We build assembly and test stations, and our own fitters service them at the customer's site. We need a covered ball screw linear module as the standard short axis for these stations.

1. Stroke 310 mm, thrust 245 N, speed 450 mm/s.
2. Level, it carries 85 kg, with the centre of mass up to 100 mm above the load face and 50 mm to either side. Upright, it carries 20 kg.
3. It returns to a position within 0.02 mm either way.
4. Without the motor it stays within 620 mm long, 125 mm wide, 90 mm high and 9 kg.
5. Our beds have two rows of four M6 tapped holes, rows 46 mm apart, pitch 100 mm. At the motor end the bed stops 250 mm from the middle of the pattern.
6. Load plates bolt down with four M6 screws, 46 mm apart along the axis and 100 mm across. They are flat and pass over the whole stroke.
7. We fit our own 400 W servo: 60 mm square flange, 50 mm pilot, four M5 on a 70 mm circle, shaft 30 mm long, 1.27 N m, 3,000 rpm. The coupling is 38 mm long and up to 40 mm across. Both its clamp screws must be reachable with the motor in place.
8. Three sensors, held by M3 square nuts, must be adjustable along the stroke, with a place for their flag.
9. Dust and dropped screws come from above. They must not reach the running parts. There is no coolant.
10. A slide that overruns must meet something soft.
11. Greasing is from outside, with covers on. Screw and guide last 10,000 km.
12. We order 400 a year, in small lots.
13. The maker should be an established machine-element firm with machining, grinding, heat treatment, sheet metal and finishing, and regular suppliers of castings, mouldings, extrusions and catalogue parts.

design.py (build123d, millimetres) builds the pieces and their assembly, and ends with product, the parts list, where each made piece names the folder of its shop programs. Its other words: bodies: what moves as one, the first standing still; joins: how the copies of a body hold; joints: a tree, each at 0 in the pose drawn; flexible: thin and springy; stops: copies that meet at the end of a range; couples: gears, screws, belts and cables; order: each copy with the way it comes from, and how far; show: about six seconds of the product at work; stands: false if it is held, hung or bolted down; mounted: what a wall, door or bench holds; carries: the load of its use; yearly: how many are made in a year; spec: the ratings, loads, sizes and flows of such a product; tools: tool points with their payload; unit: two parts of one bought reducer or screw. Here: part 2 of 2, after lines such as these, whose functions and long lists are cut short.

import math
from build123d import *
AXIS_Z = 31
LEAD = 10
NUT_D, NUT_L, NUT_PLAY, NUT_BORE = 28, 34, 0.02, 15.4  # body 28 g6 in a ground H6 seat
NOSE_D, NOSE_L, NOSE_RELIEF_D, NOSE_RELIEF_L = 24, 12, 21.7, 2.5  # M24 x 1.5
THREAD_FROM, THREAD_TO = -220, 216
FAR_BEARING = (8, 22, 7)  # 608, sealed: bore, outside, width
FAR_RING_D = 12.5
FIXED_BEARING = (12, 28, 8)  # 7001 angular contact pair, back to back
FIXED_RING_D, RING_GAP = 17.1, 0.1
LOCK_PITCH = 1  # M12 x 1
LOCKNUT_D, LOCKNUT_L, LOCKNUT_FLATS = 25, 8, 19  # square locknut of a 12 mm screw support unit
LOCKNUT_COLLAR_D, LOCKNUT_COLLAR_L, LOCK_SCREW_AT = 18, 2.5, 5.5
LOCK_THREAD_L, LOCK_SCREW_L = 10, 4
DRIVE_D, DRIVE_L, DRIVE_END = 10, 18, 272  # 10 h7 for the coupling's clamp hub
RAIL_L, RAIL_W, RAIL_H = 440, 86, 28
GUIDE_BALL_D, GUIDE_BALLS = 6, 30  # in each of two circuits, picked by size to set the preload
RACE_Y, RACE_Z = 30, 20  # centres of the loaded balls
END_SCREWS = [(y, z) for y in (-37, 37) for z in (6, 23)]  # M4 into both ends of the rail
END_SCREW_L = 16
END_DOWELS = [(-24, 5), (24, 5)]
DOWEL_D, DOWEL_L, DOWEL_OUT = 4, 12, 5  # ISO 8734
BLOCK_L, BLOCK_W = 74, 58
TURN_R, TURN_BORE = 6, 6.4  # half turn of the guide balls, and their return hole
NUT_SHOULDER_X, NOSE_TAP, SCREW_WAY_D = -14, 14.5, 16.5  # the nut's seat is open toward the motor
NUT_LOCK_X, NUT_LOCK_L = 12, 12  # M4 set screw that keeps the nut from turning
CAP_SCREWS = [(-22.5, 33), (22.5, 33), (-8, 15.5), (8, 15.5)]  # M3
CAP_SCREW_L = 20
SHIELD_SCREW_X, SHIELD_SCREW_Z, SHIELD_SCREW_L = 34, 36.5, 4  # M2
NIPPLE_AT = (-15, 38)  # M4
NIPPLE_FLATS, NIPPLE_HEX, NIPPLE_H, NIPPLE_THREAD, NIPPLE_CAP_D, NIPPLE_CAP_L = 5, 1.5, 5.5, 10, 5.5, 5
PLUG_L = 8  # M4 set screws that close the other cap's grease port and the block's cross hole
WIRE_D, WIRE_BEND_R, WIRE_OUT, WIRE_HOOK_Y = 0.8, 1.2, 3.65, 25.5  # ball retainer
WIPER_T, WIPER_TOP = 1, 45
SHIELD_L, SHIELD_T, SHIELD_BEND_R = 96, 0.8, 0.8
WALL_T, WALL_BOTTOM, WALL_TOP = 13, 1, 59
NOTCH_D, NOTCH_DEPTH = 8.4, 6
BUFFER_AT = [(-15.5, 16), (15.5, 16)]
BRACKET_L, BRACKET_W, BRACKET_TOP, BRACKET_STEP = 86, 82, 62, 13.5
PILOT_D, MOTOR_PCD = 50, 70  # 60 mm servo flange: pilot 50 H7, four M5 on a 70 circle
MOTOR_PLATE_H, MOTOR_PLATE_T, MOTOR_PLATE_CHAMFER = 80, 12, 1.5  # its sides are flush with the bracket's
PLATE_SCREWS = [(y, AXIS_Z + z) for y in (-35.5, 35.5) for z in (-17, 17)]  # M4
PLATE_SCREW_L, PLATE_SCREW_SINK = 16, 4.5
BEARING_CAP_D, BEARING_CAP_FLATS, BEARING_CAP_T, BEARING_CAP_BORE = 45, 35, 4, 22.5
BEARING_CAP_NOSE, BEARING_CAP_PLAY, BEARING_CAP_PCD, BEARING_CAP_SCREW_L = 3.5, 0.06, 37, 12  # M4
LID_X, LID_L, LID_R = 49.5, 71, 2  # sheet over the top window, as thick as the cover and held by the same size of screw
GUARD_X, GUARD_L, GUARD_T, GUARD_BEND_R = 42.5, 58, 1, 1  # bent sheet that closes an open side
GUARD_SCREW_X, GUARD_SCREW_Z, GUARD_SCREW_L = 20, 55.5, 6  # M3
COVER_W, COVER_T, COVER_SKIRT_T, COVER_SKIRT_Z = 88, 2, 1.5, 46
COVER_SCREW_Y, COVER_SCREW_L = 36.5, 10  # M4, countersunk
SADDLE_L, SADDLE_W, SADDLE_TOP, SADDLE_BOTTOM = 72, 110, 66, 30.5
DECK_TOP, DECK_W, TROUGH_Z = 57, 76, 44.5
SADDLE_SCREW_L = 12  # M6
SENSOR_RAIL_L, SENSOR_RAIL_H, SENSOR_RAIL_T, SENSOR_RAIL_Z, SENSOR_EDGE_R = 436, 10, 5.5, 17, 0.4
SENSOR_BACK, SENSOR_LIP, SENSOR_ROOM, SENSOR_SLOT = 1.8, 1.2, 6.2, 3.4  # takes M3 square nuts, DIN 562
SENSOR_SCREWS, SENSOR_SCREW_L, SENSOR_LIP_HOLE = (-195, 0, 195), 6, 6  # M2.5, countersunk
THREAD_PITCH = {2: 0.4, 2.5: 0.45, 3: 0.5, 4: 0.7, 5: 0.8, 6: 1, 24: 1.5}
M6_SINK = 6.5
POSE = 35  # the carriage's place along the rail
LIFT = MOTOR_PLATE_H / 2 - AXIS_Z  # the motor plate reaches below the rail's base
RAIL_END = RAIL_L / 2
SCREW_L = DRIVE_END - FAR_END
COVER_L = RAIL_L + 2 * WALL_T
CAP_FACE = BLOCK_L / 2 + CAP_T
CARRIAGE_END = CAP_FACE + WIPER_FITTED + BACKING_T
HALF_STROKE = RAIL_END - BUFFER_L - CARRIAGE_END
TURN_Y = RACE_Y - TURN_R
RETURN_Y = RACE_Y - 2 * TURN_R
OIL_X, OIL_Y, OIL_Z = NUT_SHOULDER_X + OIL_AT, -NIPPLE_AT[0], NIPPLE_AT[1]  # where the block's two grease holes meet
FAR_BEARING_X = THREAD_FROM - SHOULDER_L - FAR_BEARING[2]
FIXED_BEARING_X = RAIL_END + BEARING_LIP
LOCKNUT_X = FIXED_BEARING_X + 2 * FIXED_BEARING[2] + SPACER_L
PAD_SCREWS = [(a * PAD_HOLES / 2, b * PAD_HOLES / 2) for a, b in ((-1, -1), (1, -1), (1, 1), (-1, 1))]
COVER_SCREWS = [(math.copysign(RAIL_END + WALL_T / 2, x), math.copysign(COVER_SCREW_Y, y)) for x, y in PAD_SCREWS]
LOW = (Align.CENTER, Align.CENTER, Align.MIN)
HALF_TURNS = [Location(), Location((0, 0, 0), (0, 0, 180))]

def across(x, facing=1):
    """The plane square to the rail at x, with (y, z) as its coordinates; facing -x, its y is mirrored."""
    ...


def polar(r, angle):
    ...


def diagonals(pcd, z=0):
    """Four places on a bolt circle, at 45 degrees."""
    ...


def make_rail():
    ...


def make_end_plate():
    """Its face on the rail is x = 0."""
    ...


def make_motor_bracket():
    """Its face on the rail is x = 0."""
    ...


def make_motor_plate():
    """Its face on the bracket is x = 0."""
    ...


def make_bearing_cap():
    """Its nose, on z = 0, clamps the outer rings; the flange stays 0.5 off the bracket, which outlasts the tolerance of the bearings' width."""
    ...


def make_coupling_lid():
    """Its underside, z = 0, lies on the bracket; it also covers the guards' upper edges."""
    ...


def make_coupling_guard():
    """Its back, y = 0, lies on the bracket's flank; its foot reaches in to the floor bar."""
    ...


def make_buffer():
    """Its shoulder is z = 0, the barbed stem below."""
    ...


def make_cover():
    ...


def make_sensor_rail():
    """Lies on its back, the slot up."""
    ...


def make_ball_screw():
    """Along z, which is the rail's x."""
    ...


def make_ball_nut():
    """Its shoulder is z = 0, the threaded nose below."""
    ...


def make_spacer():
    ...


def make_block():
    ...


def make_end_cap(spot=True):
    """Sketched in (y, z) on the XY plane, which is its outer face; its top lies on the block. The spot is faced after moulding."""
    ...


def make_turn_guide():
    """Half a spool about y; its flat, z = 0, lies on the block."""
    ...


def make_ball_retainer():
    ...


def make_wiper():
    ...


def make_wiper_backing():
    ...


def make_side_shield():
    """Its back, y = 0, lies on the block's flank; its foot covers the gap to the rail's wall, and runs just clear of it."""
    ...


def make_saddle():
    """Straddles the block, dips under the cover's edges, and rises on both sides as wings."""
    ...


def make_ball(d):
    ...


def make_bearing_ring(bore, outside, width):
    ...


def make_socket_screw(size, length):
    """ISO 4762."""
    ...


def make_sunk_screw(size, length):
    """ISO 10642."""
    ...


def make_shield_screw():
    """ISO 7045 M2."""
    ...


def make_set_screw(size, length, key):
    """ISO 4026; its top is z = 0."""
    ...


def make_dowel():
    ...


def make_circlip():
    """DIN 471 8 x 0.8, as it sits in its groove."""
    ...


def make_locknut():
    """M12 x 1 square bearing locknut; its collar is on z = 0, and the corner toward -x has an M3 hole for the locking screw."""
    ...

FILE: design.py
def make_grease_nipple():
    """M4; the hexagon's underside is z = 0."""
    with BuildPart() as nipple:
        with BuildSketch():
            RegularPolygon(NIPPLE_FLATS / 2, 6, major_radius=False)
        extrude(amount=NIPPLE_HEX)
        with BuildSketch(Plane.XZ):
            Polygon((0, -NIPPLE_THREAD), (1.6, -NIPPLE_THREAD), (2, 0.4 - NIPPLE_THREAD), (2, NIPPLE_HEX), (1.5, 2.2), (1.5, 3), (2, 3.6), (2, 4.6), (1.2, NIPPLE_H), (0, NIPPLE_H), align=None)
        revolve(axis=Axis.Z)
        Hole(0.75)
    return nipple.part


def make_nipple_cap():
    with BuildPart() as cap:
        Cylinder(NIPPLE_CAP_D / 2, NIPPLE_CAP_L, align=LOW)
        fillet(cap.edges().sort_by(Axis.Z)[-1], 0.8)
        Cylinder(2, NIPPLE_H - NIPPLE_HEX, align=LOW, mode=Mode.SUBTRACT)
    return cap.part


# ---- The guide balls' circuits, in the carriage
def string_of_balls(path, count):
    """Centres of count balls round a closed path, at even distances in a straight line."""
    fine = [edge.position_at(k / n) for edge in path for n in [round(edge.length * 50)] for k in range(n)]

    def spaced(pitch):
        centres = [fine[0]]
        for point in fine:
            if (point - centres[-1]).length >= pitch:
                centres.append(point)
        return centres

    pitch = sum(edge.length for edge in path) / count
    while len(centres := spaced(pitch)) < count or (centres[count - 1] - centres[0]).length < pitch:
        pitch -= 0.005
    return centres[:count]


def guide_circuit():
    """The +y circuit: loaded groove, half turn, return hole, half turn."""
    x, z = BLOCK_L / 2, RACE_Z
    return [
        Edge.make_line((-x, RACE_Y, z), (x, RACE_Y, z)), Edge.make_three_point_arc((x, RACE_Y, z), (x + TURN_R, TURN_Y, z), (x, RETURN_Y, z)),
        Edge.make_line((x, RETURN_Y, z), (-x, RETURN_Y, z)), Edge.make_three_point_arc((-x, RETURN_Y, z), (-x - TURN_R, TURN_Y, z), (-x, RACE_Y, z))]


# ---- Places
BASE = Location((0, 0, LIFT))
CARRIAGE = BASE * Location((POSE, 0, 0))
TRAVEL = (-HALF_STROKE - POSE, HALF_STROKE - POSE)
GUIDE_CENTRES = [(turn * Location(c)).position for circuit in [string_of_balls(guide_circuit(), GUIDE_BALLS)] for turn in HALF_TURNS for c in circuit]


def at(x, y=0, z=0, facing=1):
    """A place whose z axis points along the rail."""
    return Location((0, y, z)) * across(x, facing).location


def on_axis(x, facing=1):
    return BASE * at(x, 0, AXIS_Z, facing)


def copies(name, *numbers):
    return [f"{name}-{n}" for n in numbers]


def put(names, way, travel):
    return {"put": names, "from": list(way), "travel": travel}


def loading_path(centre):
    """The straight moves that take a guide ball along its circuit to the middle of the loaded row, and out at the flank."""
    end, side = math.copysign(1, centre.X), math.copysign(1, centre.Y)
    reached = math.degrees(math.atan2(max(abs(centre.X) - BLOCK_L / 2, 0), abs(centre.Y) - TURN_Y))
    turn = [polar(TURN_R, angle) for angle in range(180, -1, -20) if angle < reached + 0.01 and reached > 0.01]
    places = [centre, *[Vector(end * (BLOCK_L / 2 + x), side * (TURN_Y + y), RACE_Z) for y, x in turn], *[Vector(0, side * y, RACE_Z) for y in (RACE_Y, RAIL_W / 2)]]
    return [list(b - a) for a, b in zip(places, places[1:]) if (b - a).length > 0.01]


def ball_steps():
    """The balls snap in one by one past the retainer, which springs aside; each pushes those before it on round the closed circuit."""
    steps = [{"put": copies("Guide ball", n), "path": loading_path(c), "aside": {f"Ball retainer-{1 if c.Y > 0 else 2}": [0, 0, -WIRE_OUT]}} for n, c in enumerate(GUIDE_CENTRES, 1)]
    return sorted(steps, key=lambda step: -sum(math.hypot(*move) for move in step["path"]))


if __name__ == "__main__":
    guide_ball, dowel, buffer, spacer = make_ball(GUIDE_BALL_D), make_dowel(), make_buffer(), make_spacer()
    end_cap, turn_guide, retainer, plug = make_end_cap(), make_turn_guide(), make_ball_retainer(), make_set_screw(4, PLUG_L, 2)
    wiper, backing, shield, shield_screw = make_wiper(), make_wiper_backing(), make_side_shield(), make_shield_screw()
    fixed_inner, fixed_outer = make_bearing_ring(FIXED_BEARING[0], FIXED_RING_D, FIXED_BEARING[2]), make_bearing_ring(FIXED_RING_D + RING_GAP, *FIXED_BEARING[1:])
    end_screw, plate_screw, bearing_cap_screw = make_socket_screw(4, END_SCREW_L), make_socket_screw(4, PLATE_SCREW_L), make_socket_screw(4, BEARING_CAP_SCREW_L)
    cap_screw, saddle_screw = make_socket_screw(3, CAP_SCREW_L), make_socket_screw(6, SADDLE_SCREW_L)
    cover_screw, sensor_screw = make_sunk_screw(4, COVER_SCREW_L), make_sunk_screw(2.5, SENSOR_SCREW_L)
    pair = [FIXED_BEARING_X, FIXED_BEARING_X + FIXED_BEARING[2]]
    cap_x = FIXED_BEARING_X + 2 * FIXED_BEARING[2]
    sensor_place = BASE * Location((0, -RAIL_W / 2, SENSOR_RAIL_Z), (90, 0, 0))
    ends = [CARRIAGE * turn for turn in HALF_TURNS]
    guard, guard_screw, lid_screw = make_coupling_guard(), make_socket_screw(3, GUARD_SCREW_L), make_sunk_screw(4, COVER_SCREW_L)
    guard_places = [BASE * Location((RAIL_END + GUARD_X, 0, 0)) * turn * Location((0, BRACKET_W / 2, 0)) for turn in HALF_TURNS]

    assembly = Compound(children=[
        BASE * make_rail(),  # Rail-1
        BASE * Location((-RAIL_END, 0, 0)) * make_end_plate(),  # End plate-1
        BASE * Location((RAIL_END, 0, 0)) * make_motor_bracket(),  # Motor bracket-1
        BASE * Location((RAIL_END + BRACKET_L, 0, 0)) * make_motor_plate(),  # Motor plate-1
        *[BASE * at(s * (RAIL_END - DOWEL_OUT), y, z, s) * dowel for s in (-1, 1) for y, z in END_DOWELS],  # Dowel
        *[BASE * at(s * (RAIL_END + WALL_T - NOTCH_DEPTH), y, z, s) * end_screw for s in (-1, 1) for y, z in END_SCREWS],  # End screw
        *[BASE * at(s * RAIL_END, y, z, -s) * buffer for s in (-1, 1) for y, z in BUFFER_AT],  # Buffer
        *[BASE * at(RAIL_END + BRACKET_L + MOTOR_PLATE_T - PLATE_SCREW_SINK, y, z) * plate_screw for y, z in PLATE_SCREWS],  # Motor plate screw
        *[on_axis(x) * fixed_outer for x in pair],  # Thrust bearing outer ring
        on_axis(cap_x) * make_bearing_cap(),  # Bearing cap-1
        *[on_axis(cap_x + BEARING_CAP_NOSE + BEARING_CAP_T) * Location(p) * bearing_cap_screw for p in diagonals(BEARING_CAP_PCD)],  # Bearing cap screw
        on_axis(FAR_BEARING_X) * make_bearing_ring(FAR_RING_D + RING_GAP, *FAR_BEARING[1:]),  # Far bearing outer ring-1
        BASE * make_cover(),  # Cover-1
        *[BASE * Location((x, y, WALL_TOP + COVER_T)) * cover_screw for x, y in COVER_SCREWS],  # Cover screw
        BASE * Location((RAIL_END + LID_X, 0, BRACKET_TOP)) * make_coupling_lid(),  # Coupling lid-1
        *[BASE * Location((RAIL_END + LID_X, s * COVER_SCREW_Y, BRACKET_TOP + COVER_T)) * lid_screw for s in (-1, 1)],  # Lid screw
        *[place * guard for place in guard_places],  # Coupling guard
        *[place * Location((s * GUARD_SCREW_X, GUARD_T, GUARD_SCREW_Z), (-90, 0, 0)) * guard_screw for place in guard_places for s in (-1, 1)],  # Guard screw
        sensor_place * make_sensor_rail(),  # Sensor rail-1
        *[sensor_place * Location((x, 0, SENSOR_BACK)) * sensor_screw for x in SENSOR_SCREWS],  # Sensor rail screw
        on_axis(0) * make_ball_screw(),  # Ball screw-1
        *[on_axis(x) * fixed_inner for x in pair],  # Thrust bearing inner ring
        *[on_axis(x) * spacer for x in (THREAD_TO, cap_x)],  # Spacer
        on_axis(LOCKNUT_X) * Location((0, 0, 0), (0, 0, -90)) * make_locknut(),  # Locknut-1
        BASE * Location((LOCKNUT_X + LOCK_SCREW_AT, 0, AXIS_Z + FIXED_BEARING[0] / 2 + LOCK_SCREW_L)) * make_set_screw(3, LOCK_SCREW_L, 1.5),  # Locking screw-1
        on_axis(FAR_BEARING_X) * make_bearing_ring(FAR_BEARING[0], FAR_RING_D, FAR_BEARING[2]),  # Far bearing inner ring-1
        on_axis(FAR_BEARING_X, -1) * make_circlip(),  # Circlip-1
        CARRIAGE * make_block(),  # Block-1
        on_axis(POSE + NUT_SHOULDER_X) * make_ball_nut(),  # Ball nut-1
        CARRIAGE * Location((NUT_LOCK_X, -(NUT_D - NUT_PLAY) / 2 - NUT_LOCK_L, AXIS_Z), (90, 0, 0)) * make_set_screw(4, NUT_LOCK_L, 2),  # Nut set screw-1
        *[CARRIAGE * Location(c) * guide_ball for c in GUIDE_CENTRES],  # Guide ball
        *[end * at(-BLOCK_L / 2, y, RACE_Z, -1) * turn_guide for end in ends for y in (-TURN_Y, TURN_Y)],  # Turn guide
        *[end * at(-CAP_FACE) * end_cap for end in ends],  # End cap
        *[end * Location((0, 0, RACE_Z)) * retainer for end in ends],  # Ball retainer
        *[end * at(-CAP_FACE - WIPER_T) * wiper for end in ends],  # Wiper
        *[end * at(-CARRIAGE_END) * backing for end in ends],  # Wiper backing
        *[end * at(-CARRIAGE_END, y, z, -1) * cap_screw for end in ends for y, z in CAP_SCREWS],  # End cap screw
        ends[0] * at(-CARRIAGE_END, *NIPPLE_AT, -1) * make_grease_nipple(),  # Grease nipple-1
        ends[0] * at(-CARRIAGE_END - NIPPLE_HEX, *NIPPLE_AT, -1) * make_nipple_cap(),  # Nipple cap-1
        ends[1] * at(-CAP_FACE, *NIPPLE_AT, -1) * plug,  # Grease plug-1
        CARRIAGE * Location((OIL_X, BLOCK_W / 2, OIL_Z), (-90, 0, 0)) * plug,  # Grease plug-2
        *[end * Location((0, BLOCK_W / 2, 0)) * shield for end in ends],  # Side shield
        *[end * Location((s * SHIELD_SCREW_X, BLOCK_W / 2 + SHIELD_T, SHIELD_SCREW_Z), (-90, 0, 0)) * shield_screw for end in ends for s in (-1, 1)],  # Shield screw
        CARRIAGE * make_saddle(),  # Saddle-1
        *[CARRIAGE * Location((x, y, DECK_TOP - M6_SINK)) * saddle_screw for x, y in PAD_SCREWS],  # Saddle screw
    ])

BLACK_ANODISED, BLACK_STEEL = "black anodised", "blackened steel"
FAR, NEAR, UP, FRONT, BACK = (-1, 0, 0), (1, 0, 0), (0, 0, 1), (0, -1, 0), (0, 1, 0)
THRUST_BEARING = "sealed angular contact ball bearing 7001, 12 x 28 x 8, of a matched pair"
BALL_SCREW = "precision rolled ball screw 15 x 10, C5, 60 HRC, 504 long with machined ends, and preloaded screw-in nut 28 x 46 with M24 x 1.5 nose and wipers, 7 kN"
LOCKNUT = "square bearing locknut M12 x 1, 19 across flats, with brass-padded locking screw"
NIPPLE = "grease nipple M4, long thread, with dust cap"
TURNS = [360 * t / LEAD for t in (-TRAVEL[1], -TRAVEL[0])]  # a right-hand screw turning forward draws the block away from the motor


def thread(male, d, start, end, pitch=None):
    return {"male": male, "d": d, "pitch": pitch or THREAD_PITCH[d], "from": list(start), "to": list(end)}


def both_ends(name, count=1, travel=30):
    """Two steps that put a piece on the far and on the motor end."""
    return [put(copies(name, *range(1 + k * count, 1 + (k + 1) * count)), way, travel) for k, way in enumerate((FAR, NEAR))]


def both_flanks(name, count=1):
    return [put(copies(name, *range(1 + k * count, 1 + (k + 1) * count)), way, 20) for k, way in enumerate((BACK, FRONT))]


# The module is a bare axis: motor, coupling, brake, encoder, sensors and their cables are the user's, so it has no drive or supply of its own.
product = {
    "name": "Ball screw linear module, 80 mm class",
    "yearly": 400,  # built to order
    "pieces": {
        "Rail": {"folder": "rail", "material": "bearing steel 100Cr6", "finish": "black oxide"},
        "End plate": {"folder": "end_plate", "material": "aluminium 6061-T6", "finish": BLACK_ANODISED},
        "Motor bracket": {"folder": "motor_bracket", "material": "aluminium 6061-T6", "finish": BLACK_ANODISED},
        "Motor plate": {"folder": "motor_plate", "material": "aluminium 6061-T6", "finish": BLACK_ANODISED},
        "Bearing cap": {"folder": "bearing_cap", "material": "steel C45", "finish": BLACK_STEEL},
        "Buffer": {"folder": "buffer", "material": "rubber NBR", "finish": "black rubber"},
        "Cover": {"folder": "cover", "material": "aluminium 6063-T6", "finish": BLACK_ANODISED},
        "Sensor rail": {"folder": "sensor_rail", "material": "aluminium 6063-T6", "finish": "natural anodised aluminium"},
        "Spacer": {"folder": "spacer", "material": "steel C45", "finish": "bright steel"},
        "Block": {"folder": "block", "material": "case-hardening steel 16MnCr5", "finish": "ground steel"},
        "Turn guide": {"folder": "turn_guide", "material": "PA6-GF30", "finish": "black plastic"},
        "End cap": {"folder": "end_cap", "material": "PA6-GF30", "finish": "black plastic"},
        "Ball retainer": {"folder": "ball_retainer", "material": "stainless steel 304", "finish": "stainless steel", "flexible": True},
        "Wiper": {"folder": "wiper", "material": "rubber NBR", "finish": "black rubber"},
        "Wiper backing": {"folder": "wiper_backing", "material": "steel DC01", "finish": BLACK_STEEL},
        "Side shield": {"folder": "side_shield", "material": "steel DC01", "finish": BLACK_STEEL},
        "Saddle": {"folder": "saddle", "material": "aluminium 6061-T6", "finish": BLACK_ANODISED},
        "Coupling lid": {"folder": "coupling_lid", "material": "steel DC01", "finish": BLACK_STEEL},
        "Coupling guard": {"folder": "coupling_guard", "material": "steel DC01", "finish": BLACK_STEEL},
        "Ball screw": {"bought": BALL_SCREW, "material": "bearing steel", "finish": "bright steel", "grams": 562, "threads": [
            thread(True, FIXED_BEARING[0], (0, 0, DRIVE_END - DRIVE_L - LOCK_THREAD_L), (0, 0, DRIVE_END - DRIVE_L), LOCK_PITCH)]},
        "Ball nut": {"bought": BALL_SCREW, "material": "bearing steel", "finish": "grey steel", "grams": 125, "threads": [thread(True, NOSE_D, (0, 0, -NOSE_L), (0, 0, -NOSE_RELIEF_L))]},
        "Nut set screw": {"bought": f"ISO4026 M4x{NUT_LOCK_L}"},
        "Guide ball": {"bought": f"BALL {GUIDE_BALL_D}"},
        "Thrust bearing inner ring": {"bought": THRUST_BEARING, "material": "bearing steel", "finish": "bright steel", "grams": 7},
        "Thrust bearing outer ring": {"bought": THRUST_BEARING, "material": "bearing steel", "finish": "bright steel", "grams": 16},
        "Far bearing inner ring": {"bought": "BEARING 608"},
        "Far bearing outer ring": {"bought": "BEARING 608"},
        "Circlip": {"bought": "shaft circlip DIN 471 8 x 0.8, groove 7.6 x 0.9", "material": "spring steel", "finish": "blackened spring steel", "grams": 0.235, "flexible": True},
        "Locknut": {"bought": LOCKNUT, "material": "steel", "finish": BLACK_STEEL, "grams": 12.8, "threads": [
            thread(False, FIXED_BEARING[0], (0, 0, 0), (0, 0, LOCKNUT_L), LOCK_PITCH), thread(False, 3, (-FIXED_BEARING[0] / 2, 0, LOCK_SCREW_AT), (-LOCKNUT_D / 2, 0, LOCK_SCREW_AT))]},
        "Locking screw": {"bought": LOCKNUT, "material": "steel", "finish": "black steel", "grams": 0.14, "threads": [thread(True, 3, (0, 0, -LOCK_SCREW_L), (0, 0, 0))]},
        "Grease nipple": {"bought": NIPPLE, "material": "zinc steel", "finish": "zinc steel", "grams": 1.3, "threads": [thread(True, 4, (0, 0, -NIPPLE_THREAD), (0, 0, 0))]},
        "Nipple cap": {"bought": NIPPLE, "material": "LDPE", "finish": "#d8402e plastic", "grams": 0.1},
        "Grease plug": {"bought": f"ISO4026 M4x{PLUG_L}"},
        "Dowel": {"bought": "hardened dowel pin 4 m6 x 12, steel, ISO 8734", "material": "hardened steel, 60 HRC", "finish": "ground steel", "grams": 1.18},
        "End screw": {"bought": f"ISO4762 M4x{END_SCREW_L}", "finish": BLACK_STEEL},
        "Motor plate screw": {"bought": f"ISO4762 M4x{PLATE_SCREW_L}", "finish": BLACK_STEEL},
        "Bearing cap screw": {"bought": f"ISO4762 M4x{BEARING_CAP_SCREW_L}", "finish": BLACK_STEEL},
        "End cap screw": {"bought": f"ISO4762 M3x{CAP_SCREW_L}", "finish": BLACK_STEEL},
        "Saddle screw": {"bought": f"ISO4762 M6x{SADDLE_SCREW_L}", "finish": BLACK_STEEL},
        "Cover screw": {"bought": f"ISO10642 M4x{COVER_SCREW_L}", "finish": BLACK_STEEL},
        "Lid screw": {"bought": f"ISO10642 M4x{COVER_SCREW_L}", "finish": BLACK_STEEL},
        "Guard screw": {"bought": f"ISO4762 M3x{GUARD_SCREW_L}", "finish": BLACK_STEEL},
        "Sensor rail screw": {"bought": f"ISO10642 M2.5x{SENSOR_SCREW_L}", "finish": BLACK_STEEL},
        "Shield screw": {"bought": f"ISO7045 M2x{SHIELD_SCREW_L}", "finish": BLACK_STEEL},
    },
    "bodies": {
        "frame": ["Rail-1"],
        "screw": ["Ball screw-1", *copies("Thrust bearing inner ring", 1, 2), *copies("Spacer", 1, 2), "Locknut-1", "Locking screw-1", "Far bearing inner ring-1", "Circlip-1"],
        "carriage": [
            "Block-1", "Ball nut-1", "Nut set screw-1", "Saddle-1", "Grease nipple-1", "Nipple cap-1",
            *[f"{name}-{n + 1}" for name, count in (
                ("Guide ball", len(GUIDE_CENTRES)), ("Grease plug", 2), ("Turn guide", 4), ("End cap", 2), ("Ball retainer", 2), ("Wiper", 2),
                ("Wiper backing", 2), ("End cap screw", 8), ("Side shield", 2), ("Shield screw", 4), ("Saddle screw", 4)) for n in range(count)]],
    },
    "joins": [[copy, wall, "press"] for wall, pair in (("End plate-1", (1, 2)), ("Motor bracket-1", (3, 4))) for name in ("Dowel", "Buffer") for copy in copies(name, *pair)],
    "joints": [
        {"name": "screw", "type": "hinge", "on": "frame", "moves": "screw", "at": [FIXED_BEARING_X + FIXED_BEARING[2], 0, LIFT + AXIS_Z], "axis": [1, 0, 0], "range": TURNS},
        {"name": "slide", "type": "slide", "on": "frame", "moves": "carriage", "at": [POSE, 0, LIFT + RACE_Z], "axis": [1, 0, 0], "range": list(TRAVEL)},
    ],
    "couples": [{"follows": "slide", "drive": "screw", "ratio": -LEAD / 360, "between": ["Ball nut-1", "Ball screw-1"], "unit": True}],
    "stops": [
        {"joint": "slide", "at": TRAVEL[0], "between": ["Wiper backing-1", "Buffer-1"]},
        {"joint": "slide", "at": TRAVEL[1], "between": ["Wiper backing-2", "Buffer-3"]},
    ],
    "order": [
        put(["Rail-1"], UP, 50),
        {"group": "carriage", "steps": [
            {"put": ["Block-1"]},
            put(["Ball screw-1", "Ball nut-1"], NEAR, SCREW_L),  # the nut never leaves its screw
            put(["Nut set screw-1"], FRONT, 20),
            put(["Grease plug-2"], BACK, 20),
            {"group": "far cap", "steps": [{"put": ["End cap-1"]}, put(copies("Turn guide", 1, 2), NEAR, 20)]},
            put(["@far cap"], FAR, SCREW_L / 2),
            {"group": "motor cap", "steps": [{"put": ["End cap-2"]}, put(copies("Turn guide", 3, 4), FAR, 20)]},
            put(["@motor cap"], NEAR, SCREW_L / 2),
            *both_flanks("Ball retainer"),
            *both_ends("Wiper", travel=SCREW_L / 2),
            *both_ends("Wiper backing", travel=SCREW_L / 2),
            *both_ends("End cap screw", 4),
            put(["Grease nipple-1", "Nipple cap-1"], FAR, 20),
            put(["Grease plug-1"], NEAR, 20),
            *ball_steps(),
            *both_flanks("Side shield"),
            *both_flanks("Shield screw", 2),
        ]},
        put(["@carriage"], NEAR, RAIL_L + 20),
        put(["Spacer-1"], NEAR, 70),
        {"group": "bracket", "steps": [
            {"put": ["Motor bracket-1"]},
            put(copies("Dowel", 3, 4) + copies("Buffer", 3, 4), FAR, 20),
            *[put([f"Thrust bearing outer ring-{n}", f"Thrust bearing inner ring-{n}"], NEAR, BRACKET_L) for n in (1, 2)],
            put(["Bearing cap-1"], NEAR, BRACKET_L),
            put(copies("Bearing cap screw", 1, 2, 3, 4), NEAR, BRACKET_L),
        ]},
        put(["@bracket"], NEAR, 80),
        put(["Spacer-2"], NEAR, 80),
        put(["Locknut-1", "Locking screw-1"], NEAR, 80),
        *[{"put": copies("End screw", n, n + 1), "path": [[END_SCREW_L + NOTCH_DEPTH + 1, 0, 0], [0, y, 0]]} for n, y in ((5, -20), (7, 20))],
        {"group": "end plate", "steps": [{"put": ["End plate-1"]}, put(copies("Dowel", 1, 2) + copies("Buffer", 1, 2), NEAR, 20)]},
        put(["@end plate"], FAR, 40),
        put(["Far bearing outer ring-1", "Far bearing inner ring-1"], FAR, 20),
        put(["Circlip-1"], FAR, 10),
        put(copies("End screw", 1, 2, 3, 4), FAR, 30),
        put(["Sensor rail-1"], FRONT, 20),
        put(copies("Sensor rail screw", 1, 2, 3), FRONT, 20),
        put(["Motor plate-1"], NEAR, 20),
        put(copies("Motor plate screw", 1, 2, 3, 4), NEAR, 30),
        *both_flanks("Coupling guard"),
        *both_flanks("Guard screw", 2),
        put(["Coupling lid-1"], UP, 40),
        put(copies("Lid screw", 1, 2), UP, 20),
        put(["Saddle-1"], UP, 50),
        put(copies("Saddle screw", 1, 2, 3, 4), UP, 40),
        put(["Cover-1"], UP, 40),
        put(copies("Cover screw", 1, 2, 3, 4), UP, 20),
    ],
    "show": [{"move": {"screw": turn}, "seconds": seconds} for turn, seconds in ((0.95 * TURNS[0], 1.2), (0.95 * TURNS[1], 2.4), (TURNS[1] / 2, 1.2), (0, 1.2))],
    "tools": [{"on": "Saddle-1", "at": [POSE, 0, LIFT + SADDLE_TOP], "payload_kg": 85}],
    "carries": [{"on": ["Saddle-1"], "newtons": 834}],
    "stands": False,
    "mounted": ["Rail-1"],  # by the user's eight M6 screws, with the motor plate past the edge of the bed
    "spec": {
        "grams": 7620,
        "size": [COVER_L - WALL_T + BRACKET_L + MOTOR_PLATE_T, SADDLE_W, MOTOR_PLATE_H],
        "mates": [["Motor plate-1", f"PCD {MOTOR_PCD}"]],
        "work": [{"drive": "screw", "by": "motor", "out": "slide", "travel": 310, "newtons": 245, "rated": 1270}],  # the user's 400 W servo
        "loads": [{"on": "Saddle-1", "newtons": 245, "way": [1, 0, 0]}],
    },
}
